We assemble battery modules from prismatic cells, and the present welding benches can't keep up with our new lines.
We need an in-line gantry laser welding station for the busbars, 30 a year.

1. Modules: one row of 8 to 13 cells at 74 mm pitch, 174 mm wide, up to 1,000 mm long, terminals 124 mm apart across the row. They arrive charged.
2. Pallet: to be supplied with the station, 1,400 x 510 mm, with 20 mm to spare at each end and 5 mm at each side. The line's lift holds it on two 16 mm pins, 1,180 mm apart lengthwise and 436 mm crosswise, with its underside 765 mm above the floor.
3. Weld field: at least 1,050 x 600 mm.
4. Speed: 500 mm/s horizontally and 250 mm/s vertically, with 20 kg of extra equipment on the weld head.
5. Output: 24 ring seams of 12 mm diameter in 90 s, drawn at 50 to 100 mm/s.
6. Seams within 0.3 mm of the terminal's centre. Each weld bears 1,000 N.
7. Busbars pressed down round the seam with 120 to 220 N, though their height varies by 1 mm either way.
8. Nitrogen over the seam; fume drawn off at the weld into our 25 mm hose; no spatter on the optics.
9. We supply the 6 kW, 1,080 nm laser. Its fibre has a QBH plug and a bend radius of at least 200 mm.
10. Supplies: 380 V three-phase with neutral, air at 6 bar, nitrogen at 4 bar, water at 3 bar.
11. Space: 3.0 x 2.0 m, 2.4 m high, with a 1 m aisle behind. At most 1,250 kg with pallet and module. It must roll into place without a crane.
12. Our 400 kg enclosure screws on with M8 round a 2,400 x 1,800 mm outline. Stop buttons stand outside it.
13. If power or air fails, nothing above the module drops more than 5 mm.
14. Build cost: at most €80,000 without laser, chiller, extractor and enclosure.

---

**What moves, and what stays still**

The lift already locates the pallet, so the tool should travel. I estimate the moving bridge at 110 kg, or 130 kg with the extra 20 kg. At 2.5 m/s² that asks for 130 x 2.5 = 325 N.

| Choice | Taken | Alternative | Why it loses |
|---|---|---|---|
| Long axis | Bridge travels over the pallet | Pallet travels under a fixed portal | It sweeps 1,400 + 1,050 = 2,450 mm, moves 140 kg and leaves the lift's pins |
| Its drive | A screw on each side | One screw | 325 N at 0.67 m twists the bridge out of square with 218 N m, on blocks only 88 mm apart |
| Actuators | Servo motors and ball screws | Linear motors | 500 mm/s doesn't need them, and they cost more |
| Pressing | One nozzle that visits each terminal | A frame pressing all 24 | At least 24 x 120 = 2,880 N, and a frame for each of six module lengths |
| Nozzle's support | Below the Z axis, on the plate that carries it | On the Z slide | Pressing would then set the focus height |

**Pressing with springs, not with air**

A 25 mm cylinder lowers an arm. The copper nozzle hangs below it on four shoulder screws with springs. Each spring gives 79,300 x 1.2⁴ / (8 x 8.2³ x 5.5) = 6.8 N/mm and is preloaded by 4 mm. The stroke ends 2 mm after the nozzle lands, so the force is 4 x 6.8 x 6 = 163 N. One millimetre of height either way makes it 136 to 190 N. At 5 bar the cylinder gives 245 N, so air pressure doesn't set the result.

Nitrogen runs down a 0.75 mm gap between the nozzle and its copper liner, crosses the seam and leaves upward with the fume through the 22 mm bore. An 8 mm laminate plate isolates the nozzle from the arm, and a 15 mm laminate bed keeps the charged cells off the metal pallet. The end stop is aluminium; bare, it would leave only the module's own end to insulate there, and with charged cells that isn't enough. A laminate lining, 5 mm thick and with the centring cheeks milled into it, is therefore glued to the stop's face.

**Three axes from one section**

X (twice), Y and Z share one 170 mm wide aluminium trough with two size 15 rails, 104 mm apart, and a 20 mm screw. One station uses 4.55 m of it, so a year uses 137 m. That pays for an extrusion die and saves milling troughs from solid.

The X screw spans 1,368 mm. With a root of 17.2 mm it whirls at 15.1 x 10⁷ x 17.2 / 1,368² = 1,390 rpm, and I allow 80%, or 1,110 rpm. Reaching 500 mm/s then takes a lead of at least 27 mm, so I choose 30 mm and run at 1,000 rpm.

| Axis | Lead | Needed | Rated thrust |
|---|---|---|---|
| X | 30 mm | 325 N | 2 x 450 N |
| Y | 20 mm | 80 kg x 2.5 = 200 N | 680 N |
| Z | 10 mm | 45 kg x (9.81 + 2.5) = 554 N | 740 N |

Thrust is torque x 6,283 x 0.9 / lead. Peak motor torque on X and Y is 7.2 N m, against 10 N m for the coupling. The fixed bearing pairs see up to 2,220 N of peak thrust on Z; their maker must confirm that. Holding Z takes 441 x 10 / 6,283 = 0.7 N m, and its motor brake gives 2.5 N m.

**A bridge that doesn't twist**

The nozzle stands 400 mm in front of the bridge's middle, so 190 N twists it with 76 N m. A 20 mm plate with two 20 x 40 mm ribs is weak in torsion. A 5 mm sole under the ribs closes it to a box and makes it about ten times as stiff. At midspan it then turns by 38,000 x 665 / (26,000 x 5.8 x 10⁶) = 0.00017 rad, which moves the spot 538 mm below by 0.09 mm.

The head's overhang also loads the Y rails: 45 kg at 400 mm is 177 N m. A third rail on the bridge's front edge widens their stance from 104 to about 145 mm.

Each 120 x 120 x 6 mm beam spans 1,975 mm. Under 900 N it sags by 900 x 1,975³ / (48 x 210,000 x 5.63 x 10⁶) = 0.12 mm. Four 150 mm square posts carry the beams. Shims bring both tracks into one plane before the joints are dowelled.

**The head above the smoke**

Two galvanometers on a water-cooled bracket turn 25 mm mirrors in a sealed housing, above a flat-field lens of 420 mm focal length. A 12 mm ring needs only 6 / 420 / 2 rad = 0.4° of mirror angle. An air knife blows across under the lens, and a 280 mm shield covers the nozzle. One camera looks along the beam. A second, 185 mm to the side, looks past the shield's rim to find the terminals.

**How 30 a year are made**

| Pieces | Material | Process |
|---|---|---|
| Base, posts, beams, ties | S235 tube and plate | Sawn or laser cut, welded; joint faces machined afterwards |
| Trough bodies, covers | 6063-T6 | Extruded, sawn, machined |
| Carriages, brackets, head | 6061-T6 | Milled |
| Bridge plate, pallet | 6061-T6 | Routed |
| Cabinet shell, trays | DC01 | Laser cut, folded |
| Nozzle, liner | Copper | Turned |
| Insulator, bed, end stop's lining | Phenolic laminate | Milled, routed |
| Bumpers, pusher pad | Acetal | Milled |

Nothing here needs a casting pattern. Machining after welding means that pads must carry spare stock. Rails, screws, motors, chains, optics and the slide-table cylinder are bought.

**Lines that can bend**

Ten thin cables and four hoses run through the X chain; eight of the cables and the hoses go on through the Y chain. Both chains have a radius of 55 mm. A 7 mm servo cable rated for 7.5 diameters needs 52.5 mm. Z has 30 mm, exactly five diameters of the 6 mm air-knife hose. The fibre needs 200 mm, so it hangs from the enclosure's roof. Air arrives in 8 mm tube so that the clamp keeps its pressure while the knife blows.

**Building and servicing it**

The welded base comes first, then posts, beams, ties and X modules. Bridge, Y, saddle, Z, clamp and the closed scan head follow; cabinet, pallet and cables come last. The lens unscrews from below. A key reaches the motor couplings through the slot beside each cover. Two 818 mm doors open the cabinet from behind; a single one would be too wide for the aisle.

**Check against the brief**

The model below doesn't yet contain the slide table's lock that I ask for in point 13. It can't be released without it.

1. Modules: met. The end stop has eleven places 37 mm apart, which covers 8 to 13 cells, and its lining, the bed and the pusher's pad keep charged cells off the metal. The bed's screw heads lie only 1 mm below its face and must be sunk deeper or capped.
2. Pallet: met, with two hardened 16 mm bushes. The drawn-back clamp screw reaches 19 mm past one end, the bumpers 10 mm past both, and the rollers 1 mm past the sides. Two screw heads stand 8 mm below the underside; the buyer has yet to say whether the lift clears them, or they must be sunk.
3. Field: met, 1,190 x 690 mm between limit sensors. The outermost terminal is only 26 mm inside.
4. Speed and extra load: met by thrust and screw speed.
5. Output: met on paper. Move 0.35, lower 0.4, weld 0.76 and lift 0.4 s make 46 s for 24; the rest is for vision, gas and Z's way down beside the module. To be tested.
6. Seam position and weld strength: to be tested.
7. Pressing force: met at nominal sizes, 136 to 190 N. Only 16 / 27 = 0.6 mm is left at the low end for errors of springs, stroke and pallet height, which have to be added up.
8. Nitrogen and fume connections: met. Spatter protection: to be tested.
9. Fibre: the QBH socket is there, but the bend isn't shown. The socket rises to 2,003 mm, which leaves 397 mm under 2.4 m for plug and bend; the hanger and the loop over the full travel have to be worked out. The optics' rating for 6 kW is still to be confirmed.
10. Supplies: electricity met; even two drives and the controls on one phase draw 2 x 5.5 + 6 = 17 of 20 A. Air, nitrogen and water have their ports, but the pressure left at the hoses' ends must be calculated; the clamp needs 190 / 49.1 = 3.9 bar.
11. Space: met, 2,660 x 1,800 x 2,097 mm; the doors take 770 mm of the aisle. Mass: met, about 990 kg by groups and nearer 1,090 kg piece by piece. Rolling: met. Four 400 kg castors carry it once the feet are raised and the anchors are off. All four swivel, because fixed ones would roll it lengthwise only. They are 118 mm high under pads 133 mm above the floor, so they hang 15 mm clear while it stands on its feet.
12. Enclosure: met. Tapped strips follow the outline, and their nineteen M8 threads carry 3,924 / 19 = 207 N each. Stops: open. Both buttons stand outside only if the enclosure closes round the cabinet's back and has an opening for the console, which the buyer hasn't agreed yet.
13. Dropping: missed. A lock holds the clamp when raised, but if air fails in mid-stroke it can sink by up to 40 mm. The slide table needs a spring-closed lock that air holds open and that grips at any height. Its place on the table and an air line of its own, from ahead of the valves, have to be worked out. At the clamp's 100 mm/s it has 50 ms to bite within 5 mm; whether it does is to be tested. From rest, Z would fall 9.81 x 0.025² / 2 = 3.1 mm if its brake bites in 25 ms; to be tested. If power fails while Z comes down at 250 mm/s, it can run on by another 6 mm in that time, and further while the brake slows it. The controller therefore lets Z come down only while the head stands beside the module, which costs a little cycle time.
14. Cost: not costed. The shared section, stock tube and ball screws serve it. Pieces, bought parts and labour have to be priced against the €80,000 before release.

Weak spots: the third Y rail needs careful alignment. The knife hose has no bend margin on Z; its maker must confirm that radius for steady flexing. The buffers are too weak to rely on at full speed: 16 of 20 J on X and 10 of 10 J on Y, before screws and rotors are counted. The drives are therefore set to brake at 6 m/s² behind the limit sensors: from 500 mm/s that takes 21 of the 25 mm left, and the bridge's 130 x 6 = 780 N stays below the rated 900 N. Without power they can't brake, so stronger buffers, sized with screws and rotors, must be chosen.

design.py (build123d, millimetres) builds the pieces and their assembly, and ends with product, the parts list, where each made piece names the folder of its shop programs. Its other words: bodies: what moves as one, the first standing still; joins: how the copies of a body hold; joints: a tree, each at 0 in the pose drawn; stops: copies that meet at the end of a range; loops: pins that close a linkage; couples: gears, screws, belts and cables; springs: their two ends; cables: drawn only; order: each copy with the way it comes from, and how far; show: about six seconds of the product at work; stands: false if it is held, hung or bolted down; mounted: what a wall, door or bench holds; yearly: how many are made in a year; spec: the ratings, loads, sizes and flows of such a product; drives: what moves each axis; tools: tool points with their payload; tolerances: datums, sizes and fits that matter, by piece. Part 1 of 6:

FILE: design.py
"""Gantry laser welding station for battery busbars: X along the beams, Y along the bridge, Z upright."""

from functools import cache
from math import ceil, cos, radians, sin
from typing import NamedTuple

from build123d import *


X, Y, Z = Vector(1, 0, 0), Vector(0, 1, 0), Vector(0, 0, 1)
CUT = Mode.SUBTRACT

# ISO metric threads: pitch, tap drill, clearance hole, counterbore, cap head, key
PITCH = {3: 0.5, 4: 0.7, 5: 0.8, 6: 1, 8: 1.25, 10: 1.5, 12: 1.75, 20: 2.5}
CORE = {3: 2.5, 4: 3.3, 5: 4.2, 6: 5, 8: 6.8, 10: 8.5, 12: 10.2, 20: 17.5}
CLEAR = {3: 3.4, 4: 4.5, 5: 5.5, 6: 6.6, 8: 9, 10: 11, 12: 13.5}
CBORE = {3: 6.5, 4: 8, 5: 10, 6: 11, 8: 15, 10: 18, 12: 20}
CAP_HEAD = {3: (5.5, 2.5), 4: (7, 3), 5: (8.5, 4), 6: (10, 5), 8: (13, 6), 10: (16, 8), 12: (18, 10)}
BUTTON_HEAD = {4: (7.6, 2.2, 2.5), 5: (9.5, 2.75, 3), 6: (10.5, 3.3, 4), 10: (17.5, 5.5, 6)}
RIVET_NUT = {4: (6.1, 10), 5: (7, 12), 6: (9, 13), 10: (13, 20)}  # hole and set length, wherever a wall is thinner than its screw
LEAD_IN = 0.5
LIMITER_D, LIMITER_L = 8, 8  # steel sleeves under M6 screws that clamp plastics


class Bolts(NamedTuple):
    """A set of screws: they enter the clamped piece at points and run along way; grip is its thickness, sink the counterbore."""

    m: int
    length: float
    way: Vector
    grip: float
    sink: float
    points: list
    button: bool = False


def both(half, middle=0):
    return (middle - half, middle + half)


def grid(xs, ys, zs):
    xs, ys, zs = (v if isinstance(v, (tuple, list)) else [v] for v in (xs, ys, zs))
    return [Vector(x, y, z) for x in xs for y in ys for z in zs]


def level(points, z):
    return [Vector(x, y, z) for x, y in points]


def row(count, pitch, middle=0):
    return [middle + (k - (count - 1) / 2) * pitch for k in range(count)]


def facing(at, way, across=None):
    """A place at a point, with its z along way."""
    return Location(Plane(origin=at, z_dir=way, x_dir=across or (Y if abs(way.X) > 0.5 else X)))


# ---- Base: heights from the top of its tubes
BASE_TOP, BASE_L, BASE_W = 225, 2300, 1700
TUBE, TUBE_WALL, TUBE_R, CAP_T, VENT_D = 80, 5, 10, 3, 4.5
SIDE_X, OUTER_Y, INNER_Y, CROSS_X, STUB_X = (BASE_L - TUBE) / 2, (BASE_W - TUBE) / 2, 495, 450, 910
LONG_L, CROSS_L, STUB_L = BASE_L - 2 * TUBE, 2 * INNER_Y - TUBE, OUTER_Y - INNER_Y - TUBE
SHELF_Y, SHELF_L, SHELF_T, SHELF_LIP = (OUTER_Y + INNER_Y) / 2, 1724, 3, 35
STRIP_W, STRIP_T, STRIP_OUT, STRIP_HOLE = 70, 8, 50, 22
STRIP_HOLES = (-1160, -515, 0, 515, 1025)
REAR_STRIP_HOLES = (-1160, -870, 870, 1160)  # the enclosure closes round the cabinet's back, so its doors, isolator and stop stand outside
ANCHOR_Y, ANCHOR_W, ANCHOR_T, ANCHOR_L, ANCHOR_GAP, ANCHOR_SLOTS = 590, 90, 10, 180, 100, 30
ANCHOR_BOLTS = Bolts(10, 30, -X, ANCHOR_T, 0, grid(ANCHOR_T, both(ANCHOR_SLOTS), -TUBE / 2), True)
FOOT_D, FOOT_H, FOOT_PLATE_T = 120, 266, 20
CASTOR_Y, CASTOR_PAD, CASTOR_H, CASTOR_D = 675, (130, 100, 12), 118, 90
CASTOR_TRAIL, CASTOR_CROWN, CASTOR_PIN = 35, (-30, -22), 20  # the fork's crown swivels on a headed pin, inside the ring of screws
CASTOR_BOLTS = Bolts(8, 16, Z, 5, 0, grid(both(50), both(35), -CASTOR_PAD[2] - 5))
PC_X, PC_Y, PC_W, PC_D, PC_H, RACK_W = -30, -815, 432, 452, 177, 483
STRAP_W, STRAP_T, STRAP_FOOT, STRAP_HOLE, STRAP_YS = 25, 2, 45, 245, (-740, -INNER_Y)
STRAP_BOLTS = Bolts(5, 16, -Z, STRAP_T, 0, grid(both(STRAP_HOLE), 0, STRAP_T), True)
PC_BOLTS = Bolts(4, 10, X, STRAP_T, 0, grid(-PC_W / 2 - STRAP_T, 0, PC_H / 2), True)  # into the case's slide rail holes
SHELF_HOLES = [(x, -620) for x in (-675, -510, 510, 675)] + [(x, STRAP_YS[0]) for x in both(STRAP_HOLE, PC_X)]

# ---- Posts, beams and ties
POST_PITCH_X, POST_PITCH_Y = 1975, 1330
POST_X, POST_Y = POST_PITCH_X / 2, POST_PITCH_Y / 2
POST, POST_WALL, POST_R, POST_L = 150, 6, 16, 1019
SHIM_T = 1  # chosen from 0.3 to 2 until both tracks lie in one plane
FOOT_PLATE, CAP_PLATE, PLATE_C = (220, 240, 20), (200, 240, 15), 5
POST_H = 2 * FOOT_PLATE[2] + POST_L
GUSSET = (40, 105, 10)
POST_BOLTS = Bolts(12, 25, -Z, FOOT_PLATE[2], 12.5, grid(both(90), both(100), 2 * FOOT_PLATE[2]))
POST_PINS = [(45, -100), (-45, 100)]
BEAM_BOLTS = Bolts(10, 20, -Z, CAP_PLATE[2], 10, grid(both(80), both(100), 2 * CAP_PLATE[2]))
BEAM_PINS = [(-50, -100), (50, -100)]
BEAM, BEAM_WALL, BEAM_R, BEAM_L = 120, 6, 12, 2180
BEAM_TOP = BASE_TOP + POST_H + 2 * CAP_PLATE[2] + SHIM_T + BEAM
TRACK_T = 12
TIE, TIE_WALL, TIE_R, TIE_PLATE = 60, 4, 8, (120, 95, 12)
TIE_SHIM_T = 1.5  # chosen from 0.5 to 2.5 to fill what the welded tie leaves between the beams
TIE_L = POST_PITCH_Y - BEAM - 4 * TIE_PLATE[2] - 2 * TIE_SHIM_T
TIE_BOLTS = Bolts(8, 22, -Z, TIE_PLATE[2], 0, grid(both(47), both(35), 2 * TIE_PLATE[2]))
TIE_PINS, TIE_JACKS = [(-47, -16), (47, 16)], [(-47, 16), (47, -16)]

# ---- Linear module: x = 0 at the body's motor end, z = 0 under it
MODULE_W, MODULE_H, FLOOR_T, WALL_H, TROUGH = 170, 95, 10, 66, 40
COVER_HALF, CROWN_HALF, COVER_EDGE, COVER_UNDER, COVER_T = 70, 45, 82, 90, 2.5
RAIL_Y, RAIL_SEAT, RAIL, RAIL_PITCH = 52, 22, 15, 60  # size 15 profile rail, ISO 12090
BLOCK_L, BLOCK_W, BLOCK_H, BLOCK_HOLES, BLOCK_X = 61, 34, 28, 13, 44
DATUM_H = 3  # shoulders that the rails, and the blocks of one side, are pressed against
NIPPLE_Z, NIPPLE_BEND, NIPPLE_TURN, NUT_NIPPLE_RISE = 19.5, 67.5, 36, 18
CARRIAGE_L, CARRIAGE_Z, DECK_Z, RIDGE_Z, WING_IN = 150, RAIL_SEAT + BLOCK_H, 80, 86, 72
TUNNEL_HALF, TUNNEL_Z = 24, 73
SCREW_Z, SCREW_D, JOURNAL, SCREW_END_D = 50, 20, 15, 12
NUT_D, NUT_FLANGE, NUT_FLANGE_T, NUT_HOLES = 36, 58, 10, 16.6  # DIN 69051 flange nut, bolt circle 47
BRACKET_X, BRACKET_Z = (-CARRIAGE_L / 2, -25), 14
BEARING_D, BEARING_W, RING_D = 32, 9, 20.4  # 6002 and 7002
HOUSE_L, HOUSE_HALF, HOUSE_FOOT, HOUSE_FOOT_Z, FIXED_X, FREE_X = 25, 21, 34, 24, -70, 45
RETAINER_T, SHOULDER_D, RINGS_PROUD = 4, 27, 0.2  # the retainer bears on the outer rings alone
COUPLING_X, COUPLING_D, SCREW_TIP = (-54, -4), 40, -31
MOTOR_PLATE_T, END_PLATE_T = 12, 10
MOTOR, MOTOR_L, SPIGOT, MOTOR_HOLES, SHAFT_D, SHAFT_L = 80, 115, 70, 31.8, 19, 35
BUFFER_D, BUFFER_H, BUFFER_Y, BUFFER_Z, BUFFER_STUD = 16, 25, 15, 19, 10  # two at each end, struck on their faces
PILLAR_X, PILLAR_Y = 7, 30  # clear of the carriage when the buffers are pressed right in
SENSOR_SPOT, SENSOR_FOOT, SENSOR_H, SENSOR_GAP, HOME_GAP = 15, 3, 7.4, 1, 55
SENSOR_BOLTS = Bolts(3, 10, -Z, SENSOR_FOOT, 0, grid(SENSOR_SPOT, 0, SENSOR_FOOT))
FLAG_W, FLAG_T, FLAG_Z = 12, 5, FLOOR_T + SENSOR_H + SENSOR_GAP  # the sensors' steel target
FLAG_BOLTS = Bolts(3, 6, Z, FLAG_T, 3.5, grid(both(12, sum(BRACKET_X) / 2), 0, FLAG_Z))
GLIDES = grid(both(65), 0, RIDGE_Z)  # they carry the cover, which would sag 4 mm on X
SOCKET_AT = (60, 31)
SOCKET_M, SOCKET_PITCH = 12, 1  # M12 x 1 panel sockets, IEC 61076-2-101
SEAL_L, SEAL_T = 65, 5
RAIL_BOLTS = Bolts(4, 20, -Z, RAIL, 5.3, [])
BLOCK_BOLTS = Bolts(4, 30, -Z, DECK_Z - CARRIAGE_Z, 4.5, [p + q for p in grid(both(BLOCK_X), both(RAIL_Y), DECK_Z) for q in grid(both(BLOCK_HOLES), both(BLOCK_HOLES), 0)])
BRACKET_BOLTS = Bolts(5, 16, -Z, RIDGE_Z - TUNNEL_Z, 5, grid((-49, -34), both(18.5), RIDGE_Z))
NUT_BOLTS = Bolts(6, 20, X, NUT_FLANGE_T, 0, grid(BRACKET_X[0] - NUT_FLANGE_T, both(NUT_HOLES), both(NUT_HOLES, SCREW_Z)))
HOUSE_BOLTS = Bolts(5, 22, -Z, HOUSE_FOOT_Z - FLOOR_T, 0, grid(-18, both(28), HOUSE_FOOT_Z))
HOUSE_PINS = [(-7, -28), (-7, 28)]
RETAINER_BOLTS = Bolts(4, 12, -X, RETAINER_T, 0, grid(RETAINER_T, both(15), both(15, SCREW_Z)))
COUPLING_BOLTS = Bolts(4, 12, -Z, COUPLING_D / 2, 16, grid((COUPLING_X[0] + 9, COUPLING_X[1] - 9), 14.5, COUPLING_D / 2))
END_HOLES = [(-78, 29), (-50, 9), (50, 9), (78, 29)]
MOTOR_PLATE_BOLTS = Bolts(5, 16, -X, MOTOR_PLATE_T, 5.5, [Vector(MOTOR_PLATE_T, y, z) for y, z in END_HOLES])
END_PLATE_BOLTS = Bolts(5, 16, X, END_PLATE_T, 5, [Vector(-END_PLATE_T, y, z) for y, z in END_HOLES])
MOTOR_BOLTS = Bolts(5, 16, -X, 7, 0, grid(MOTOR_PLATE_T + 7, both(MOTOR_HOLES), both(MOTOR_HOLES, SCREW_Z)))
WING_Y, WING_XS = 78.5, (-60, -42, 42, 60)
MOUNT_Y, MOUNT_FIRST, MOUNT_LAST, MOUNT_PIN_IN = 30, -160, 70, 20


class Module(NamedTuple):
    """length of the body, where the carriage stands on it, its travel from there to the buffers, the screw's lead, pairs of foot screws, and the way to brake in behind each limit sensor."""

    name: str
    length: float
    at: float
    travel: tuple
    lead: float
    mounts: int
    trip: float


X_MODULE = Module("X", 1480, -125, (-1210, 30), 30, 6, 25)  # the steeper lead keeps these long screws under their whirling speed
Y_MODULE = Module("Y", 1080, -245, (-690, 50), 20, 6, 25)
Z_MODULE = Module("Z", 510, -125, (-240, 30), 10, 3, 10)

# ---- Pose
BRIDGE_X, SADDLE_Y, SLIDE_Z = 420, 360, 1845
TRACK_X, TRACK_Z = BRIDGE_X - X_MODULE.at, BEAM_TOP + TRACK_T

# ---- X chain and its tray: heights from the top of the front beam
TRAY_X, TRAY_W, TRAY_H, TRAY_T, TRAY_Z = (-1010, 782), 110, 28, 2, 155
STAND_XS, STAND_T, STAND_FOOT = (-970, 740), 3, 38
STAND_BOLTS = Bolts(6, 12, -Z, STAND_T, 0, grid(24, both(35), STAND_T), True)
TRAY_BOLTS = Bolts(5, 16, -Z, TRAY_T, 0, grid(24, both(22), TRAY_Z + TRAY_T), True)
CHAIN_WALL = 4


class Chain(NamedTuple):
    """width and height of a link, bend radius, and the runs from the bend's centre to the fixed and the towed end."""

    width: float
    height: float
    radius: float
    fixed: float
    towed: float


X_CHAIN, X_CHAIN_AT = Chain(90, 35, 55, 1547, 213), -805
Y_CHAIN, Y_CHAIN_AT = Chain(50, 25, 55, 385, 65), (-120, 400)
Z_CHAIN, Z_CHAIN_AT = Chain(60, 22, 30, 212, 112), (-138, 310)
CHAIN_INLET, CHAIN_END_L, CHAIN_END_T, CHAIN_END_PLAY = 60, 30, 4.2, 0.2
HOLDER, HOLDER_WALL = (54, 24), 1.5  # the cables lie in three layers under the right tie
HOLDER_X, HOLDER_YS, HOLDER_Z = POST_X - (TIE - HOLDER[0]) / 2, row(3, 300, 40), BEAM_TOP - (BEAM + TIE + HOLDER[1]) / 2


class ChainCable(NamedTuple):
    """diameter, lane across the loom, layer above its middle, and hole in the cabinet's side grommet."""

    d: float
    lane: float
    layer: float
    hole: tuple


# ---- Loom: screened PUR chain cables, each with its cores in mm2 and the moving radius that it is rated for
LOOM = {
    "Y motor": ChainCable(7, -21, 0, (-8, 21)),  # servo cable 4 G 0.75, 7.5 d
    "Z motor": ChainCable(7, -13, 0, (-14, 13)),  # servo cable 4 G 0.5 with 2 x 0.25 for the brake, 7.5 d
    "Z encoder": ChainCable(5, -4.5, -3, (-17, 4)),  # encoder cable 2 x 2 x 0.14 with 5 x 0.14 for the sensors, 10 d
    "valves": ChainCable(5, -4.5, 3, (-9, 4)),  # control cable 7 x 0.14, for the piston switches too, 10 d
    "coaxial camera": ChainCable(4, 1, -3, (-17, -3)),  # slim high-flex Ethernet cable 4 x 2 x 0.05, 5 d
    "locating camera": ChainCable(4, 1, 3, (-9, -3)),  # slim high-flex Ethernet cable 4 x 2 x 0.05, 5 d
    "galvo data": ChainCable(4, 6, -3, (-17, -10)),  # high-flex data cable 4 x 2 x 0.05, 5 d
    "light": ChainCable(4, 6, 3, (-9, -10)),  # high-flex control cable 6 x 0.14, for the range sensor too, 5 d
    "galvo supply": ChainCable(4, 11, 3, (-9, -17)),  # high-flex supply cable 3 x 0.5, 5 d
    "Y encoder": ChainCable(5, 19, 8, (6, -19)),  # encoder cable 2 x 2 x 0.14 with 5 x 0.14 for the sensors, 10 d
}
HEAD_CABLES = ("coaxial camera", "locating camera", "galvo data", "light", "galvo supply")
AIR_D, KNIFE_HOSE_D, HOSE_D = 8, 6, 4  # PU tubes, 5 d: 8 x 5.5 for the air's feed, 6 x 4 for the air knife, 4 x 2.5 for the rest
LOOM_HOSES = [(AIR_D, 14.5, -2.5), (HOSE_D, 22.5, -3), (HOSE_D, 17.5, 3), (HOSE_D, 22.5, 3)]  # diameter, lane and layer: air, nitrogen, water and its return
HOSE_BEND = 30  # the four take their fixed bends together
X_MOTOR_LAYER = 10  # the front X module's cables lie on the loom as far as the front beam
HOLDER_LAYER, Y_CHAIN_LANE = 4, 4  # the layer in the middle of the holders, and the lane in the middle of the Y chain
Z_LANE = 5  # between the cables, and between the hoses, which lie in one layer in the Z chain

# ---- Bridge: from the middle of its underside
BRIDGE_Z, BRIDGE_T, BRIDGE_L = TRACK_Z + MODULE_H, 20, 1506
RIB_L, RIB_T, RIB_H, SOLE_T = 1140, 20, 40, 5
RIB_X = (MODULE_W - RIB_T) / 2
RIB_BOLTS = Bolts(6, 25, -Z, BRIDGE_T, 6.5, grid(0, row(7, 150, 15), BRIDGE_T))
SOLE_BOLTS = Bolts(6, 16, Z, SOLE_T, 0, grid(0, row(8, 148), -RIB_H - SOLE_T), True)  # the sole closes the bridge to a box against twist
WING_BOLTS = Bolts(6, 25, -Z, BRIDGE_T, 6.5, grid(WING_XS, both(WING_Y), BRIDGE_T))
WING_PINS = [(0, -WING_Y), (0, WING_Y)]
Y_END = SADDLE_Y - Y_MODULE.at
SIDE_RAIL_Y = 30
TOW_Y, TOW_W, TOW_REACH, TOW_T = -600, 60, 125, 4
TOW_H = BEAM_TOP + TRAY_Z + TRAY_T + 2 * X_CHAIN.radius - CHAIN_END_T - BRIDGE_Z - BRIDGE_T
X_END_BOLTS = Bolts(4, 8, Z, TOW_T, 0, grid(both(10), both(X_CHAIN.width / 2 - 11, -POST_Y - TOW_Y), TOW_H - TOW_T))
TOW_BOLTS = Bolts(6, 16, -Z, TOW_T, 0, grid(both(18), 32, TOW_T), True)
BOX_SIZE, BOX_EAR = (70, 44, 40), 43  # junction boxes, for cables only
PLUG_D, PLUG_PITCH, PLUG_H, PLUG_Z = 15, 22, 4, 24
TOP_PLUGS = grid(row(3, PLUG_PITCH), both(PLUG_PITCH / 2), BOX_SIZE[2] + PLUG_H)
SIDE_PLUGS = grid(both(PLUG_PITCH / 2), -BOX_SIZE[1] / 2 - PLUG_H, PLUG_Z)
END_PLUGS = grid(BOX_SIZE[0] / 2 + PLUG_H, both(PLUG_PITCH / 2), PLUG_Z)
HOSE_GRIP, UNION_D, AIR_UNION_D, MANIFOLD_H = 12, 10, 13, 24  # the hoses' push-in unions
ELBOW_MOUTH = Vector(17, 0, 12)
MANIFOLD_PORTS = grid(row(3, PLUG_PITCH), both(PLUG_PITCH / 2), MANIFOLD_H + PLUG_H)
FEED_UNIONS, WATER_UNIONS, PURGE_PORT = MANIFOLD_PORTS[1::-1], MANIFOLD_PORTS[2::2], MANIFOLD_PORTS[3] - Z * PLUG_H  # on the saddle
SWITCH_PLUG = Vector(-15, -BOX_SIZE[1] / 2 - PLUG_H, MANIFOLD_H / 2)
LOOM_UNIONS = [Vector(x, SWITCH_PLUG.Y, z) for x, z in ((5, 7), (13, 18), (20, 7), (26, 18))]
SUPPLY_UNIONS = [Vector(-2 * SWITCH_PLUG.X - q.X, q.Y, q.Z) for q in LOOM_UNIONS]  # their mirror image, at the loom's other end
BOX_BOLTS = Bolts(4, 12, -Z, 4, 0, grid(both(BOX_EAR), 0, 4))
BRIDGE_BOX = facing((-MODULE_W / 2, -505, -RIB_H / 2), -X)
Y_TRAY_Y, Y_TRAY_W, Y_TRAY_Z = (-430, 460), 70, -96
Y_TRAY_BOLTS = Bolts(6, 12, X, TRAY_T, 0, grid(-MODULE_W / 2 - TRAY_T, (-380, -60, 250), -RIB_H / 2), True)

# ---- Saddle: from the middle of the Y carriage's top
SADDLE_Z, SADDLE_T, SADDLE_W = BRIDGE_Z + BRIDGE_T + MODULE_H, 20, 200
PLATE_T = 15
SADDLE_X = (-90, MODULE_W / 2 + BLOCK_H)
BACK_X, BACK_Z = SADDLE_X[1] + PLATE_T, (-447, 183)
BACK_BOLTS = Bolts(8, 22, -X, PLATE_T, 8.5, grid(BACK_X, (-85, -52, 0, 52, 85), SADDLE_T / 2))
SIDE_BLOCK_Y, SIDE_RAIL_Z = 62, -MODULE_H - BRIDGE_T / 2
SIDE_BLOCK_BOLTS = Bolts(4, 12, -X, PLATE_T, 7.5, [p + q for p in grid(BACK_X, both(SIDE_BLOCK_Y), SIDE_RAIL_Z) for q in grid(0, both(BLOCK_HOLES), both(BLOCK_HOLES))])
KNEE_YS, KNEE_L, KNEE_H = (-15, 80), 125, 130
KNEE_FOOT_BOLTS = Bolts(6, 25, Z, SADDLE_T, 6.5, grid((20, 58), 0, 0))
KNEE_BACK_BOLTS = Bolts(6, 20, -X, PLATE_T, 6.5, grid(BACK_X, 0, (55, 120)))
MAST_X, MAST_T, MAST_Z, MAST_GUSSET, MAST_FOOT_Y = 73, 5, (50, 270), 76, (-100, -40)
MAST_BOLTS = Bolts(6, 16, -Z, MAST_T, 0, grid(MAST_X - 32, both(18, sum(MAST_FOOT_Y) / 2), SADDLE_T + MAST_T), True)
Y_TOW_T = 4
Y_TOW_BOLTS = Bolts(6, 12, X, Y_TOW_T, 0, grid(SADDLE_X[0] - Y_TOW_T, both(16), SADDLE_T / 2), True)
SADDLE_BOX = facing((-52, 50, SADDLE_T), Z, -Y)
MANIFOLD_AT = facing((-45, -50, SADDLE_T), Z, -Y)
VALVE_AT = facing((45, 30, SADDLE_T), Z)
VALVE_XS, VALVE_H = row(3, PLUG_PITCH), 44  # clamp, air knife and nitrogen
VALVE_FEEDS = grid(-34 - PLUG_H, both(11), 11)  # air for the first two, nitrogen in a gallery of its own for the third
VALVE_PORTS = level([(VALVE_XS[0], -8), (VALVE_XS[0], 12), (VALVE_XS[1], -18), (VALVE_XS[2], 12)], VALVE_H + PLUG_H)
Z_END = SLIDE_Z - Z_MODULE.at - SADDLE_Z

# ---- Hanger: from the foot of the back plate's face
HANGER_D, HANGER_H, HANGER_W, HANGER_SLOT = 95, 230, 130, (38, 176)
HANGER_Y = (HANGER_W - PLATE_T) / 2
HANGER_BACK_BOLTS = Bolts(6, 20, X, PLATE_T, 6.5, grid(-PLATE_T, 0, row(3, 90, HANGER_H / 2)))
HANGER_FRONT_BOLTS = Bolts(6, 20, -X, PLATE_T, 6.5, grid(HANGER_D + PLATE_T, 0, row(3, 105, HANGER_H / 2)))
SETTING_PITCH, GROOVE_DEPTH, DROP_W, DROP_Z, DROP_HOLES = 20, 3, 60, (-125, 150), 21
DROP_X = HANGER_D + 2 * PLATE_T - GROOVE_DEPTH
DROP_BOLTS = Bolts(6, 20, -X, PLATE_T, 6.5, grid(DROP_X, both(DROP_HOLES), row(3, SETTING_PITCH, 115)))

# ---- Clamp: from the beam's axis, at the top of the arm
BEAM_X, CLAMP_Z, CLAMP_STROKE, FLOAT = 820, 1109, 40, 4
CLAMP_DOWN = 11  # the stroke ends 2 mm into the float, so the springs alone press, with 163 N
CLAMP_UP = CLAMP_STROKE - CLAMP_DOWN
CYLINDER_BACK = BRIDGE_X + BACK_X + DROP_X - BEAM_X
CYLINDER_T, CYLINDER_W, CYLINDER_Z, BORE, PISTON_Z = 32, 64, (45, 175), 25, (119, 131)
TABLE_T, TABLE_H, TABLE_RAIL = 14, 118, (8, 30)  # the table runs on a ball guide in front of the cylinder
CYLINDER_X, CYLINDER_FRONT = CYLINDER_BACK + CYLINDER_T / 2, CYLINDER_BACK + CYLINDER_T
CYLINDER_PORTS = [facing((CYLINDER_X, CYLINDER_W / 2, z), Y, X) for z in (PISTON_Z[0] - CLAMP_DOWN - 3, PISTON_Z[1] + CLAMP_UP + 3)]
CYLINDER_BOLTS = Bolts(5, 20, X, PLATE_T, 5.5, grid(CYLINDER_BACK - PLATE_T, both(21), (60, 135)))
ARM_T, ARM_HEAD = 12, 45
ARM_BOLTS = Bolts(6, 20, Z, ARM_T, 0, grid(both(14, CYLINDER_X + TABLE_T / 2), both(23), -ARM_T))
SHIELD_D, SHIELD_T = 280, 2.5
SHIELD_BOLTS = Bolts(4, 10, -Z, SHIELD_T, 0, grid((-80, 39), both(18), SHIELD_T), True)
CHIMNEY, CHIMNEY_WALL, CHIMNEY_R, CHIMNEY_TOP = 55, 1.5, 3, 30
ELBOW_D, ELBOW_WALL, ELBOW_R, ELBOW_Z, ELBOW_LEGS = 25, 1.5, 38, 16, (19, 26)
RISER_AT, RISER_D, RISER_WALL, RISER_THREAD, RISER_Z = (-133, 82), 16, 3, 13, (22, 205)
POST_AT, SHOULDER_L, INSULATOR_T = 36, 25, 8
INSULATOR_Z = -ARM_T - SHOULDER_L
SPRING_D, SPRING_WIRE, SPRING_COILS, SPRING_FREE = 9.4, 1.2, 5.5, 21
NOZZLE_L, NOZZLE_FLANGE, NOZZLE_CONE, NOZZLE_TIP, NOZZLE_BORE = 49, (64, 12), (52, 31), 34, 26
NOZZLE_BOLTS = Bolts(4, 12, -Z, INSULATOR_T, 4, grid(both(18), both(18), INSULATOR_T))
NOZZLE_PORT, PLENUM = Vector(NOZZLE_FLANGE[0] / 2 - 1, 0, -NOZZLE_FLANGE[1] / 2), (34, 10)
LINER_FLANGE, LINER_D, LINER_BORE, LINER_L = (42, 2), 24.5, 22, NOZZLE_L - 4
LINER_PLAY, LINER_LEAD = 0.1, 0.6

# ---- Head bracket: from the middle of the Z carriage's face
SLIDE_X = BRIDGE_X + BACK_X + MODULE_H
SLIDE_W, SLIDE_PLATE_Z, CHEEK_L, CHEEK_Z = 220, (-100, 80), 72, (-100, 65)
CHEEK_Y = (SLIDE_W - PLATE_T) / 2
SLIDE_BOLTS = Bolts(6, 20, -X, PLATE_T, 6.5, grid(PLATE_T, both(WING_Y), WING_XS))
CHEEK_BOLTS = Bolts(6, 20, X, PLATE_T, 6.5, grid(0, 0, (-88, -15, 52)))
HEAD_PLATE_X, HEAD_PLATE_Z = (72, 92), (-90, 35)
REBATE, REBATE_PLAY = 3, 0.05  # the head plate is lowered into a rebate in each cheek, down to its ledge
HEAD_PLATE_Y = SLIDE_W / 2 - PLATE_T + REBATE
HEAD_PLATE_BOLTS = Bolts(6, 20, Y, PLATE_T - REBATE, 6.5, grid(79.5, -SLIDE_W / 2, row(3, 48, -30)))
HEAD_PLATE_PINS = grid(79.5, -HEAD_PLATE_Y, both(32, -30))
Z_TOW_Z, Z_TOW_T = (15, 35), 12
Z_TOW_BOLTS = Bolts(4, 20, Y, Z_TOW_T, 0, grid(PLATE_T / 2, -SLIDE_W / 2 - Z_TOW_T, (20, 30)))
BAR_X, BAR_W, BAR_Z = (74, 106), 40, (-180, 4)
BAR_Y = -185  # the camera looks past the shield's rim with 45 to spare
BAR_BOLTS = Bolts(6, 45, Y, BAR_W, 6.5, grid(BAR_X[0] + 11, BAR_Y - BAR_W / 2, (-70, -45)))
STANDOFF_X, STANDOFF_Z = (22, 65), (-80, -35)
STANDOFF_BOLTS = Bolts(6, 20, Y, PLATE_T, 6.5, grid(STANDOFF_X[0] + 8, -SLIDE_W / 2 - PLATE_T, (-70, -45)))
CAMERA_X, CAMERA, CAMERA_Z = 171, 30, (-94, -49)
MOUNT_BOLTS = Bolts(5, 45, -X, 50, 15, grid(CAMERA_X - CAMERA / 2, BAR_Y, both(SETTING_PITCH / 2, -72)))
CAMERA_BOLTS = Bolts(3, 35, -X, CAMERA, 0, grid(CAMERA_X + CAMERA / 2, both(10, BAR_Y), -72))
LIGHT_D, LIGHT_BORE, LIGHT_H, LIGHT_PLATE_T = 104, 48, 32, 5
LIGHT_PLATE_BOLTS = Bolts(5, 16, Z, LIGHT_PLATE_T, 0, grid(sum(BAR_X) / 2, both(10, BAR_Y), BAR_Z[0] - LIGHT_PLATE_T))
LIGHT_BOLTS = Bolts(4, 10, -Z, LIGHT_PLATE_T, 0, grid(both(26, CAMERA_X), both(26, BAR_Y), BAR_Z[0]), True)
CHEEK_WAY, CHEEK_WAY_D = (48, 22), 30  # cable way through the near cheek
SLIDE_BOX = facing((41, SLIDE_W / 2 - PLATE_T, -21), -Y, Z)
RANGER_BOLTS = Bolts(5, 45, -Y, 35, 0, grid(50, SLIDE_W / 2 + 35, (5, 35)))

# ---- Scan head: from the beam's axis, under the housing
HEAD_Z, HEAD_X, HEAD_Y, HEAD_H, LID_H, HEAD_C = 1727, (-85, 97), (-47, 162), 120, 52, 6
HEAD_WALL, HEAD_FLOOR, LID_ROOF, HEAD_R, LENS_PILOT = 12, 30, 8, 15, 68
LENS_D, LENS_H = 160, 69
RAY_Z, MIRROR_GAP, GALVO_NOSE, GALVO_D, GALVO_L, GALVO_SEAT = 68, 35, 38, 44, 45, (27, 45)
HEAD_BOLTS = Bolts(6, 20, X, 20, 6.5, grid(HEAD_X[0] - 20, (-20, 65), (45, 105)))
HEAD_CORE_DEPTH = 9.6  # the tap drill's point stays inside the sealed wall
HEAD_PINS = grid(HEAD_X[0], (-20, 65), 75)
LID_BOLTS = Bolts(5, 45, -Z, LID_H, 17, grid((HEAD_X[0] + 8, HEAD_X[1] - 8), (HEAD_Y[0] + 8, HEAD_Y[1] - 8), HEAD_H + LID_H))
CORD_D, CORD_OUT, CORD_GROOVE = 2.5, 3.8, (3.6, 1.9)  # the lid's O-ring, squeezed by a quarter
LENS_BOLTS = Bolts(4, 30, Z, LENS_H, 48, grid(both(69), both(14), -LENS_H))  # the lens comes off from below
GALVO_BOLTS = Bolts(5, 20, -Z, 10, 0, grid((-32, 52), 60, HEAD_FLOOR + 10))
GALVO_BRACKET_PINS = [(-18, 60), (38, 60)]
GALVO_FLANGE, GALVO_FLANGE_T, GALVO_HOLES = 46, 5, 26  # two screws hold each galvanometer and a pin clocks it
GALVO_FLANGE_BOLTS = Bolts(4, 12, -Z, GALVO_FLANGE_T, 0, grid(both(GALVO_HOLES), 0, GALVO_SEAT[1] + GALVO_FLANGE_T))
GALVO_PIN = Vector(0, GALVO_HOLES, GALVO_SEAT[1])
WATER_Y, WATER_CROSS_L = 36, 36
CARD_AT = facing((5, 122, HEAD_FLOOR), Z)
SPLITTER_D, SPLITTER_W, SPLITTER_Z, COAX_X = 56, 54, (4, 128), -45
SPLITTER_Y = HEAD_Y[0] - SPLITTER_D / 2
SPLITTER_BOLTS = Bolts(4, 30, Y, SPLITTER_D, 32, grid(both(21, MIRROR_GAP), HEAD_Y[0] - SPLITTER_D, both(28, RAY_Z)))
LID_PORTS = [(15, 105), (55, 75), (55, 120)]  # water in, purge air, water out
LID_STUD = LID_ROOF + 6
HEAD_SOCKET = (25, 75)
HEAD_VENT, HEAD_VENT_M, HEAD_VENT_PITCH, HEAD_VENT_STUD = (125, 64), 10, 1, 8  # the purge air leaves by a one-way vent in the back wall
KNIFE_X, KNIFE_Y, KNIFE_Z, KNIFE_L, KNIFE_TILT, KNIFE_BAR_Y = 78, 102, -165, 127, 33, 122
KNIFE_FOOT_T = 16
KNIFE_PORT = Vector(-KNIFE_L - PLUG_H, 12, 0)
KNIFE_BAR_BOLTS = Bolts(5, 25, Z, KNIFE_FOOT_T, 0, grid(KNIFE_X + 6, (KNIFE_BAR_Y - 62, KNIFE_BAR_Y - 42), -KNIFE_FOOT_T))
KNIFE_BOLTS = Bolts(4, 20, -X, 12, 0, [Vector(KNIFE_X + 12, KNIFE_Y + s * cos(radians(KNIFE_TILT)), KNIFE_Z + s * sin(radians(KNIFE_TILT))) for s in (-8, 14)])

# ---- Cabinet: from the middle of its front bottom edge
CABINET_Y, CABINET_L, CABINET_D, CABINET_H, CABINET_T, CABINET_LIP = 532, 1640, 300, 815, 2, 30
PORT_D, PORT_X, PORT_Z = 80, 765, 52
PORTS = grid(both(PORT_X), 0, (PORT_Z, CABINET_H - PORT_Z))
VENT_COUNT, VENT_PITCH, VENT_HOLE, VENT_Z = 11, 15, 10, 412
STRUT, STRUT_X = (40, 20, 3, 5), 660
PANEL_L, PANEL_H, PANEL_T = 1400, 700, 3  # mounting plate
PANEL_Y = CABINET_T + STRUT[1] + PANEL_T
STRUT_BOLTS = Bolts(6, 16, -Z, PANEL_T, 0, grid(0, both(320), 0), True)
STRUT_XS = row(3, STRUT_X)  # the middle one is welded from inside
DOOR_X, DOOR_GAP, DOOR_SWING = CABINET_L / 4, 5, 185  # two hinged doors close the back, and fold right back
SPACER = (12, 40)  # the screws draw each door down on two of these
DOOR_Y = CABINET_D + DOOR_GAP
GASKET, STIFFENER, STIFFENER_L = (766, 786, 8, 7), (20, 20, 2, 4), 670  # a foam frame squeezed by 2; a frame of four tubes
JAMB_Y, LOCK_X, LOCK_ZS = CABINET_D - STRUT[1] / 2, STRUT[0] / 2, [CABINET_H / 2 + q.Y for q in STRUT_BOLTS.points]
HINGE_D, HINGE_H, HINGE_LEAF, HINGE_PIN, HINGE_ZS = 12, 40, 22, (7, 24), both(260, CABINET_H / 2)
HINGE_X, HINGE_Y = (CABINET_L + HINGE_D) / 2, DOOR_Y + CABINET_T + HINGE_D / 2
DOOR_BOLTS = Bolts(6, 20, -Y, CABINET_T + DOOR_GAP, 0, grid(0, DOOR_Y + CABINET_T, 0), True)
MULLION_W = 26  # the post between the doors comes out for the mounting plate
DECK_BOLTS = Bolts(4, 12, -Y, CABINET_T, 0, grid(both(6.5), CABINET_D + CABINET_T, 18), True)
STOP_AT, ISOLATOR_AT, SWITCH_DEPTH = (210, 630), (210, 540), 45
GROMMET_D, SIDE_OUTLET, GLAND_OFFSET, EARTH_AT = 60, (245, 700), 110, (620, -60)
GROMMET_GRIP = 1  # the rubber is that much larger all round than its hole
LANE = 12  # between cables that run side by side
FLOOR_HOLES = {"mains": (-8, -10, 7), "data": (8, -10, 7), "earth": (0, 12, 4), "console": (-14, 4, 5), "laser": (14, 4, 5), "head": (0, 1, 7)}
SWITCH_HOLE = (0, -22)  # for the lead of the supply manifold's switches
SIDE_HOLES = [(y, LANE * k, d) for y in (0, LANE) for k, d in enumerate((7, 5, 5), -1)] + [(*c.hole, c.d) for c in LOOM.values()] + [(*SWITCH_HOLE, 5)]
LINE_SOCKETS = grid(CABINET_L / 2, 200, row(3, 40, 575))  # guard loop, laser interlock, laser control
FAN_BOLTS = Bolts(4, 10, X, CABINET_T, 0, grid(-CABINET_L / 2, both(90, CABINET_D / 2), both(90, VENT_Z)), True)
SUPPLY_AT = facing((CABINET_L / 2, 228, 130), X, -Y)  # the water unions lie below every opening of this wall
SUPPLY_BOLTS = BOX_BOLTS._replace(length=16)
DRIVE_XS, DRIVE_Y, DRIVE_SIZE = row(4, 90, -450), 60, (55, 170, 170)  # on the mounting plate
DRIVE_BOLTS = Bolts(5, 16, -Z, 3, 0, grid(0, both(93), 3), True)
DIN_RAILS, DIN_L = [(-190, -250), (270, 60), (-190, 295)], 700  # TS 35 x 7.5 rails, EN 60715: mains terminals, gear, signal terminals
DIN_BOLTS = Bolts(5, 16, -Z, 1, 0, grid(row(3, 330), 0, 1), True)
DUCT_YS, DUCT_L, DUCT_PITCH = (-150, 210), 1240, 20
DUCT_BOLTS = Bolts(5, 16, -Z, 2, 0, grid(row(4, 380), 0, 2), True)
BOARD_AT, BOARD, BOARD_HOLES, BOARD_Z = (-170, 60), (120, 90, 1.6), (55, 40), 10
SENSOR_PLUGS = [(x, 32) for x in row(4, 23)]
BOARD_PLUGS = {"Control supply": (-40, -35), "Logic controller": (0, 12), "Safety relay": (-9.5, -35), "Drive 4": (4, -35), "Signal terminals": (40, -35)}

# ---- Operator's console: from the middle of the front left post's back; its buttons stand outside the enclosure, by the pallet's way in
CONSOLE_Z, CONSOLE_T, CONSOLE_SIZE, CONSOLE_EAR = 1050, 5, (120, 80, 70), 68
CONSOLE_BOX = facing((-143, 90, 0), -X, Z)
CONSOLE_BUTTONS = grid((26, -30), 0, CONSOLE_SIZE[2])
CONSOLE_BOLTS = Bolts(6, 12, -Z, 5, 0, grid(both(CONSOLE_EAR), 0, 5), True)

# ---- Code reader's stand on the rear left post
STAND_ROD, STAND_BORE, STAND_AT, STAND_Z, STAND_ARMS = 18, 18.1, (-960, 505), (880, 1250), (900, 1235)
READER_Z, READER_X, CROSS_GAP = 1035, -775, 22
READER_TILT = 14  # it reads the tag on the end stop's back as the pallet comes in
STAND_ARM_BOLTS = Bolts(6, 20, Y, 12, 0, grid(0, -12, both(21)))

# ---- Pallet: from the middle of its top
PALLET_X, PALLET_Z, PALLET_L, PALLET_W, PALLET_T = 210, 790, 1400, 510, 25
ROLLER_D, ROLLER_IN, CORNER_T = 40, 19, 8
CORNER_BOLTS = Bolts(6, 20, -Z, CORNER_T, 0, [Vector(-40, 4, CORNER_T), Vector(4, -40, CORNER_T), Vector(-31, -31, CORNER_T)], True)
BUMPER, BUMPER_X, BUMPER_Y = (36, 60, 22), 692, 97
BUMPER_BOLTS = Bolts(6, 20, -Z, BUMPER[2], BUMPER[2] - LIMITER_L, grid(-6, both(17), BUMPER[2]))
BUSHES, BUSH_D, BUSH_L = [(-590, -218), (590, 218)], 26, 16  # DIN 179 bushes, n6 in H7, for the lift's 16 mm pins
TAGS, PEGS, PEG, RINGS = [(-470, -150), (470, -150)], [(-312, -192), (312, 192)], (14, 105), [(584, -225), (-584, 225)]
CELLS, CELL, CELL_PITCH, CELLS_X, END_T, TERMINAL_Y = 13, (72, 174, 204), 74, -105, 18, 62
STACK_X = both(CELLS * CELL_PITCH / 2 + END_T, CELLS_X)
BED_T, BED_W = 15, 164
BED_BOLTS = Bolts(6, 20, -Z, BED_T, BED_T - LIMITER_L, grid(both(400, CELLS_X), both(55), BED_T))
STOP_SIZE, STOP_FOOT_H = (45, 200, 160), 35
STOP_LINING_T = 5  # laminate between the stop and the charged module
STOP_X, STOP_STEPS = STACK_X[0] - STOP_LINING_T - STOP_SIZE[0] / 2, range(11)  # the stop moves up by half cells for shorter modules
VEE_Y, VEE_L = 83.8, 10  # cheeks at 45 degrees on stop and pusher centre the module by its corners
STOP_TAG = facing((STOP_X, STOP_SIZE[1] / 2, 136), Y)
STOP_BOLTS = Bolts(8, 22, Z, STOP_FOOT_H - BED_T - 1, 8.5, grid(STOP_X, both(60), BED_T + 1))
STOP_FOOT_BOLTS = Bolts(6, 45, -Z, STOP_FOOT_H, 0, grid(STOP_X, both(91.5), STOP_FOOT_H))
PEG_BOLTS = Bolts(8, 40, Z, PALLET_T, 0, level(PEGS, -PALLET_T))
VICE_X, VICE_W, VICE_T, WALL_X, YOKE_X, JACK_BAR_X = (490, 655), 220, 20, (478, 490), (563, 575), (657, 677)
VICE_BOLTS = Bolts(6, 25, -Z, VICE_T, 6.5, grid((505, 635), both(95), VICE_T))
PUSH_ROD_D, PUSH_ROD_Y, PUSH_ROD_Z, JACK_Z, KNOB_L = 16, 44, VICE_T + 19, 19, 28
COLLAR = (30, 9)
NOSE_D, NOSE_L, NOSE_CLIP = 8, YOKE_X[1] - YOKE_X[0] + 0.1, (6, 12, 0.7)  # the jack screw's nose is caught in the yoke and draws it back
PUSHER_X, PUSHER_W, PUSHER_Z = (STACK_X[1] + 16, STACK_X[1] + 31), 195, (17, 72)
PUSHER_BOLTS = Bolts(8, 22, X, 15, 8.5, grid(PUSHER_X[0], both(PUSH_ROD_Y), PUSH_ROD_Z))
PAD_BOLTS = Bolts(6, 20, X, 16, 16 - LIMITER_L, grid(STACK_X[1], row(3, 74), 50))
YOKE_BOLTS = Bolts(8, 22, -X, 12, 0, grid(YOKE_X[1], both(PUSH_ROD_Y), PUSH_ROD_Z))
WALL_BOLTS = Bolts(6, 20, X, 12, 0, grid(WALL_X[0], both(70), VICE_T / 2))
JACK_BAR_BOLTS = Bolts(6, 35, -Z, 30, 6.5, grid(sum(JACK_BAR_X) / 2, both(36), 30))
PILLOW_X = 520
PILLOW_BOLTS = Bolts(4, 45, -Z, 38, 0, grid(both(17), both(18), 38))  # SC16UU pattern, 34 x 36


# ======== Features


def block(xs, ys, zs, mode=Mode.ADD):
    with Locations((sum(xs) / 2, sum(ys) / 2, sum(zs) / 2)):
        Box(abs(xs[1] - xs[0]), abs(ys[1] - ys[0]), abs(zs[1] - zs[0]), mode=mode)


def rods(points, way, d, length, mode=Mode.ADD):
    with Locations(*[facing(Vector(p) + way * length / 2, way) for p in points]):
        Cylinder(d / 2, length, mode=mode)


def rect(us, vs, r=0, c=0):
    """A rectangle's corners, rounded by r or chamfered by c."""
    (a, b), (p, q) = us, vs
    if c:
        return [(a + c, p), (b - c, p), (b, p + c), (b, q - c), (b - c, q), (a + c, q), (a, q - c), (a, p + c)]
    return [(a, p, r), (b, p, r), (b, q, r), (a, q, r)]


def hexagon(flats):
    r = flats / 2 / cos(radians(30))
    return [(r * cos(radians(a)), r * sin(radians(a))) for a in range(0, 360, 60)]


def mirrored(half):
    return half + [(-p[0], *p[1:]) for p in reversed(half)]


def across(axis, at):
    """The sketch plane across an axis: (y, z) across X, (x, z) across Y, (x, y) across Z."""
    return Plane.YZ.offset(at) if axis == X else Plane.XZ.offset(-at) if axis == Y else Plane.XY.offset(at)

def prism(corners, axis, span, mode=Mode.ADD):
    """Extrudes an outline along an axis; a corner's third number is its radius."""
    with BuildSketch(across(axis, min(span))) as outline:
        Polygon(*[p[:2] for p in corners], align=None)
        for u, v, r in (p for p in corners if len(p) > 2 and p[2]):
            fillet(outline.vertices().sort_by_distance((u, v, 0))[0], r)
    extrude(outline.sketch, abs(span[1] - span[0]), dir=axis, mode=mode)


def slots(centres, length, width, angle, axis, span):
    with BuildSketch(across(axis, min(span))) as outline:
        with Locations(*centres):
            SlotOverall(length, width, rotation=angle)
    extrude(outline.sketch, abs(span[1] - span[0]), dir=axis, mode=CUT)


def turned(corners, mode=Mode.ADD):
    """Revolves (radius, z) corners about Z."""
    with BuildSketch(Plane.XZ) as outline:
        Polygon(*corners, align=None)
    revolve(outline.sketch, Axis.Z, mode=mode)


def folded(path, t, axis, span):
    """A strip folded square along a path; its thickness lies to the path's left, and the inside radius equals it."""
    points = [Vector(p) for p in path]
    ways = [(b - a).normalized() for a, b in zip(points, points[1:])]
    lefts = [Z.cross(w) * t for w in ways]
    near, far = [(points[0], 0)], [(points[0] + lefts[0], 0)]
    for k, p in enumerate(points[1:-1]):
        outside = ways[k].cross(ways[k + 1]).Z > 0
        near.append((p, 2 * t if outside else t))
        far.append((p + lefts[k] + lefts[k + 1], t if outside else 2 * t))
    prism([(p.X, p.Y, r) for p, r in near + [(points[-1], 0), (points[-1] + lefts[-1], 0)] + far[::-1]], axis, span)


def box_tube(w, h, wall, r, axis, span):
    prism(rect(both(w / 2), both(h / 2), r), axis, span)
    prism(rect(both(w / 2 - wall), both(h / 2 - wall), r - wall), axis, span, CUT)


def drilled(points, way, d, depth):
    rods(points, way, d, depth, CUT)


def tapped(points, way, m, depth, blind=True):
    """A thread at its major diameter; a blind one is drilled two pitches deeper."""
    drilled(points, way, m, depth)
    if blind:
        drilled(points, way, CORE[m], depth + 2 * PITCH[m])


def seats(points, way, d, depth, blind=False):
    """Reamed or bored holes, H7, with a lead-in; a blind one is drilled deeper."""
    drilled(points, way, d, depth)
    if blind:
        drilled(points, way, d - 0.2, depth + 2)
    with Locations(*[facing(Vector(p) + way * LEAD_IN / 2, way) for p in points]):
        Cone(d / 2 + LEAD_IN, d / 2, LEAD_IN, mode=CUT)


def spot(place, point):
    return (place * Pos(Vector(point))).position


def heading(place, way):
    return spot(place, way) - place.position


def moved(bolts, *places):
    """The same screws at other places, all pointing the same way."""
    return bolts._replace(points=[spot(place, p) for place in places for p in bolts.points], way=heading(places[0], bolts.way))


def clearance(bolts, extra=0):
    drilled(bolts.points, bolts.way, CLEAR[bolts.m] + extra, bolts.grip)
    if bolts.sink:
        drilled(bolts.points, bolts.way, CBORE[bolts.m], bolts.sink)


def mouths(bolts):
    return [p + bolts.way * bolts.grip for p in bolts.points]


def thread_depth(bolts):
    return ceil(2 * (bolts.length - bolts.grip + bolts.sink + 1.5 * PITCH[bolts.m])) / 2


def threads(bolts, through=0):
    """The tapped holes that the screws go into: blind, or through that thickness."""
    tapped(mouths(bolts), bolts.way, bolts.m, through or thread_depth(bolts), blind=not through)


def nut_holes(bolts, wall):
    drilled(mouths(bolts), bolts.way, RIVET_NUT[bolts.m][0], wall)


# ======== Standard parts


def make_rivet_nut(m):
    d, length = RIVET_NUT[m]
    with BuildPart() as p:
        rods([(0, 0, 0)], Z, d, length)
        drilled([(0, 0, 0)], Z, m, length)
        drilled([(0, 0, 0)], Z, m + 0.6, length - 1.2 * m)
    return p.part


@cache
def make_screw(m, length, button=False):
    with BuildPart() as p:
        shank = [(0, -length), (m / 2 - 0.4, -length), (m / 2, 0.4 - length), (m / 2, 0)]
        if button:
            d, h, key = BUTTON_HEAD[m]
            turned(shank + [(d / 2, 0), (d / 2, 0.15 * h), (0.42 * d, 0.55 * h), (0.28 * d, h), (0, h)])
        else:
            (d, key), h = CAP_HEAD[m], m
            turned(shank + [(d / 2, 0), (d / 2, 0.9 * h), (0.45 * d, h), (0, h)])
        prism(hexagon(key), Z, (0.45 * h, h), CUT)
    return p.part


def make_dowel(d, length):
    with BuildPart() as p:
        rods([(0, 0, 0)], Z, d, length)
        chamfer(p.edges().filter_by(GeomType.CIRCLE), LEAD_IN)
    return p.part


def make_set_screw(m, length):
    with BuildPart() as p:
        rods([(0, 0, 0)], -Z, m, length)
        chamfer(p.edges().sort_by(Axis.Z)[0], 0.6)
        prism(hexagon(m / 2), Z, (-3, 0), CUT)
    return p.part


def make_nut(m, flats, height):
    with BuildPart() as p:
        prism(hexagon(flats), Z, (0, height))
        drilled([(0, 0, 0)], Z, m, height)
    return p.part


def make_ring(bore, outside, height):
    with BuildPart() as p:
        rods([(0, 0, 0)], Z, outside, height)
        drilled([(0, 0, 0)], Z, bore, height)
    return p.part


def make_e_clip(groove, outside, t):
    with BuildPart() as p:
        rods([(0, 0, 0)], Z, outside, t)
        drilled([(0, 0, 0)], Z, groove, t)
        block((0, outside), both(0.425 * groove), (0, t), CUT)
    return p.part


def make_pillar(m, flats, height, stud):
    with BuildPart() as p:
        prism(hexagon(flats), Z, (0, height))
        rods([(0, 0, 0)], -Z, m, stud)
        drilled([(0, 0, height)], -Z, m, 2.5 * m)
    return p.part


def elbow_fitting(m, stud, body):
    """Push-in elbow: its stud points down, its tube socket along x."""
    rods([(0, 0, 0)], -Z, m, stud)
    prism(hexagon(body), Z, (0, 5))
    rods([(0, 0, 5)], Z, body - 1, 13)
    rods([(0, 0, ELBOW_MOUTH.Z)], X, min(body - 2, UNION_D), ELBOW_MOUTH.X)
    drilled([(0, 0, -stud)], Z, 2.5, stud + ELBOW_MOUTH.Z + 1)
    drilled([ELBOW_MOUTH], -X, 3, ELBOW_MOUTH.X + 2)
    drilled([ELBOW_MOUTH], -X, HOSE_D, HOSE_GRIP)


def make_small_elbow():
    with BuildPart() as p:
        elbow_fitting(5, 5, 10)
    return p.part


def make_throttle_elbow():
    """An elbow with a needle and its locknut on top."""
    with BuildPart() as p:
        elbow_fitting(5, 5, 10)
        prism(hexagon(7), Z, (18, 20))
        rods([(0, 0, 20)], Z, 5, 6)
    return p.part


def make_lid_elbow():
    """Its stud goes through the lid's roof and ends in a second tube socket."""
    with BuildPart() as p:
        elbow_fitting(10, LID_STUD, 17)
        drilled([(0, 0, -LID_STUD)], Z, HOSE_D, HOSE_GRIP)
    return p.part


def make_socket():
    with BuildPart() as p:
        rods([(0, 0, 0)], -Z, SOCKET_M, 10)
        prism(hexagon(17), Z, (0, 4))
        rods([(0, 0, 4)], Z, 15, 20)
    return p.part


def eared_box(height):
    prism(rect(both(BOX_SIZE[0] / 2), both(BOX_SIZE[1] / 2), 3), Z, (0, height))
    prism(rect(both(BOX_EAR + 6), both(8), 3), Z, (0, BOX_BOLTS.grip))
    clearance(BOX_BOLTS)


def unions(points, way, d=UNION_D, bore=HOSE_D):
    """Collars whose mouths lie at points and look along way."""
    rods(points, -way, d, PLUG_H)
    drilled(points, -way, bore, PLUG_H - 1)


def feed_unions(points, way):
    """The first takes the air's thick hose."""
    unions(points[:1], way, AIR_UNION_D, AIR_D)
    unions(points[1:], way)


def make_junction_box():
    with BuildPart() as p:
        eared_box(BOX_SIZE[2])
        for plugs, way, key in ((TOP_PLUGS, Z, X), (SIDE_PLUGS, -Y, Z), (END_PLUGS, X, Z)):
            unions(plugs, way, PLUG_D, 10)
            drilled([q + key * 5 for q in plugs], -way, 2.5, PLUG_H - 1)
    return p.part


def manifold(ports, loom):
    eared_box(MANIFOLD_H)
    feed_unions(ports, Z)
    feed_unions(loom, -Y)


def make_supply_manifold():
    with BuildPart() as p:
        manifold(MANIFOLD_PORTS, SUPPLY_UNIONS)
        unions([SWITCH_PLUG], -Y, PLUG_D, 10)
        drilled([SWITCH_PLUG + Z * 5], Y, 2.5, PLUG_H - 1)
    return p.part


def make_hose_manifold():
    with BuildPart() as p:
        manifold(FEED_UNIONS + WATER_UNIONS, LOOM_UNIONS)
        drilled([PURGE_PORT], -Z, 5, 7)
    return p.part


# ======== Base


def base_tube(length):
    box_tube(TUBE, TUBE, TUBE_WALL, TUBE_R, X, both(length / 2))
    drilled([(0, 0, -TUBE / 2)], Z, VENT_D, TUBE_WALL)  # weld vent


def make_side_tube():
    with BuildPart() as p:
        base_tube(BASE_W - 2 * CAP_T)
        drilled(grid(both(OUTER_Y), 0, TUBE / 2), -Z, 22, TUBE)
        drilled(grid([x for y in both(ANCHOR_Y) for x in both(ANCHOR_SLOTS, y)], -TUBE / 2, 0), Y, RIVET_NUT[ANCHOR_BOLTS.m][0], TUBE_WALL)
    return p.part


def make_base_tube(length):
    with BuildPart() as p:
        base_tube(length)
    return p.part


def make_long_tube():
    return make_base_tube(LONG_L)


def make_cross_tube():
    return make_base_tube(CROSS_L)


def make_stub_tube():
    return make_base_tube(STUB_L)


def make_strap_tube():
    with BuildPart() as p:
        base_tube(LONG_L)
        threads(moved(STRAP_BOLTS, Pos(PC_X, 0, TUBE / 2)), TUBE_WALL)
    return p.part


def make_base_cap():
    with BuildPart() as p:
        prism(rect(both(TUBE / 2 - 1), both(TUBE / 2 - 1), TUBE_R - 1), Z, (0, CAP_T))
    return p.part


def edge_strip(length, holes):
    """A flat that carries the enclosure; its outer edge lies along x."""
    block(both(length / 2), (0, STRIP_W), (-STRIP_T, 0))
    tapped(grid(holes, STRIP_HOLE, 0), -Z, 8, STRIP_T, blind=False)


def make_front_strip():
    with BuildPart() as p:
        edge_strip(BASE_L + 2 * STRIP_OUT, STRIP_HOLES)
    return p.part


def make_rear_strip():
    with BuildPart() as p:
        edge_strip(BASE_L + 2 * STRIP_OUT, REAR_STRIP_HOLES)
    return p.part


def make_side_strip():
    with BuildPart() as p:
        edge_strip(2 * ANCHOR_Y - ANCHOR_GAP, row(3, 510))
    return p.part


CORNER_STRIP = (ANCHOR_Y + ANCHOR_GAP / 2, BASE_W / 2 + STRIP_OUT - STRIP_W)


def make_corner_strip():
    length = CORNER_STRIP[1] - CORNER_STRIP[0]
    with BuildPart() as p:
        edge_strip(length, [length / 2 - 15])
    return p.part


def make_foot_plate():
    near = STRIP_W - STRIP_OUT
    with BuildPart() as p:
        prism(rect((-TUBE / 2, near), (-TUBE / 2, near), c=3), Z, (-FOOT_PLATE_T, 0))
        tapped([(0, 0, 0)], -Z, 20, FOOT_PLATE_T, blind=False)
    return p.part


CASTOR_OUTLINE = rect(both(CASTOR_PAD[0] / 2), both(CASTOR_PAD[1] / 2), 6)
CASTOR_AXLE = CASTOR_D / 2 - CASTOR_H - CASTOR_PAD[2]


def make_castor_pad():
    with BuildPart() as p:
        prism(CASTOR_OUTLINE, Z, (-CASTOR_PAD[2], 0))
        threads(CASTOR_BOLTS, CASTOR_PAD[2])
    return p.part


def make_castor_plate():
    top, (low, high), pin = -CASTOR_PAD[2], CASTOR_CROWN, CASTOR_PIN / 2
    with BuildPart() as p:
        prism(CASTOR_OUTLINE, Z, (top - CASTOR_BOLTS.grip, top))
        turned([(0, top - 1), (30, top - 1), (30, high + 0.1), (pin, high + 0.1), (pin, low - 0.1), (16, low - 0.1), (16, low - 6), (0, low - 6)])
        clearance(CASTOR_BOLTS)
    return p.part


def make_castor_fork():
    (low, high), x = CASTOR_CROWN, -CASTOR_TRAIL
    with BuildPart() as p:
        rods([(0, 0, low)], Z, 76, high - low)
        for y in both(22):
            prism([(x + 16, CASTOR_AXLE - 14, 10), (28, high), (-28, high), (x - 16, CASTOR_AXLE - 14, 10)], Y, both(2, y))
        rods([(x, -27, CASTOR_AXLE)], Y, 12, 54)
        drilled([(0, 0, low)], Z, CASTOR_PIN + 0.1, high - low)
    return p.part


def make_castor_wheel():
    with BuildPart() as p:
        rods([(-CASTOR_TRAIL, -19.8, CASTOR_AXLE)], Y, CASTOR_D, 39.6)
        chamfer(p.edges().filter_by(GeomType.CIRCLE), 3)
        drilled([(-CASTOR_TRAIL, -20, CASTOR_AXLE)], Y, 12.1, 40)
    return p.part


def make_shelf():
    half = STUB_L / 2
    with BuildPart() as p:
        folded([(half, -SHELF_LIP), (half, 0), (-half, 0), (-half, -SHELF_LIP)], SHELF_T, X, both(SHELF_L / 2))
        drilled([(x, y + SHELF_Y, 0) for x, y in SHELF_HOLES], -Z, RIVET_NUT[5][0], SHELF_T)
        drilled([(PC_X, 0, 0)], -Z, GROMMET_D + 14, SHELF_T)  # cable way
        drilled([(PC_X + GLAND_OFFSET, 0, 0)], -Z, 50, SHELF_T)  # room for the gland's nut
    return p.part


def make_levelling_foot():
    r = FOOT_D / 2
    with BuildPart() as p:
        turned([(0, 6), (r, 6), (r, 24), (18, 32), (10, 32), (10, FOOT_H - 2), (8, FOOT_H), (0, FOOT_H)])
        prism(hexagon(30), Z, (36, 50))
    return p.part


def make_foot_sole():
    with BuildPart() as p:
        rods([(0, 0, 0)], Z, FOOT_D - 2, 6)
    return p.part


def make_anchor_back():
    with BuildPart() as p:
        prism([(-ANCHOR_W / 2, ANCHOR_T), (ANCHOR_W / 2, ANCHOR_T), (ANCHOR_W / 2, BASE_TOP, 5), (-ANCHOR_W / 2, BASE_TOP, 5)], X, (0, ANCHOR_T))
        slots([(y, BASE_TOP - 52) for y in both(ANCHOR_SLOTS)], 80, CLEAR[10], 90, X, (0, ANCHOR_T))
    return p.part
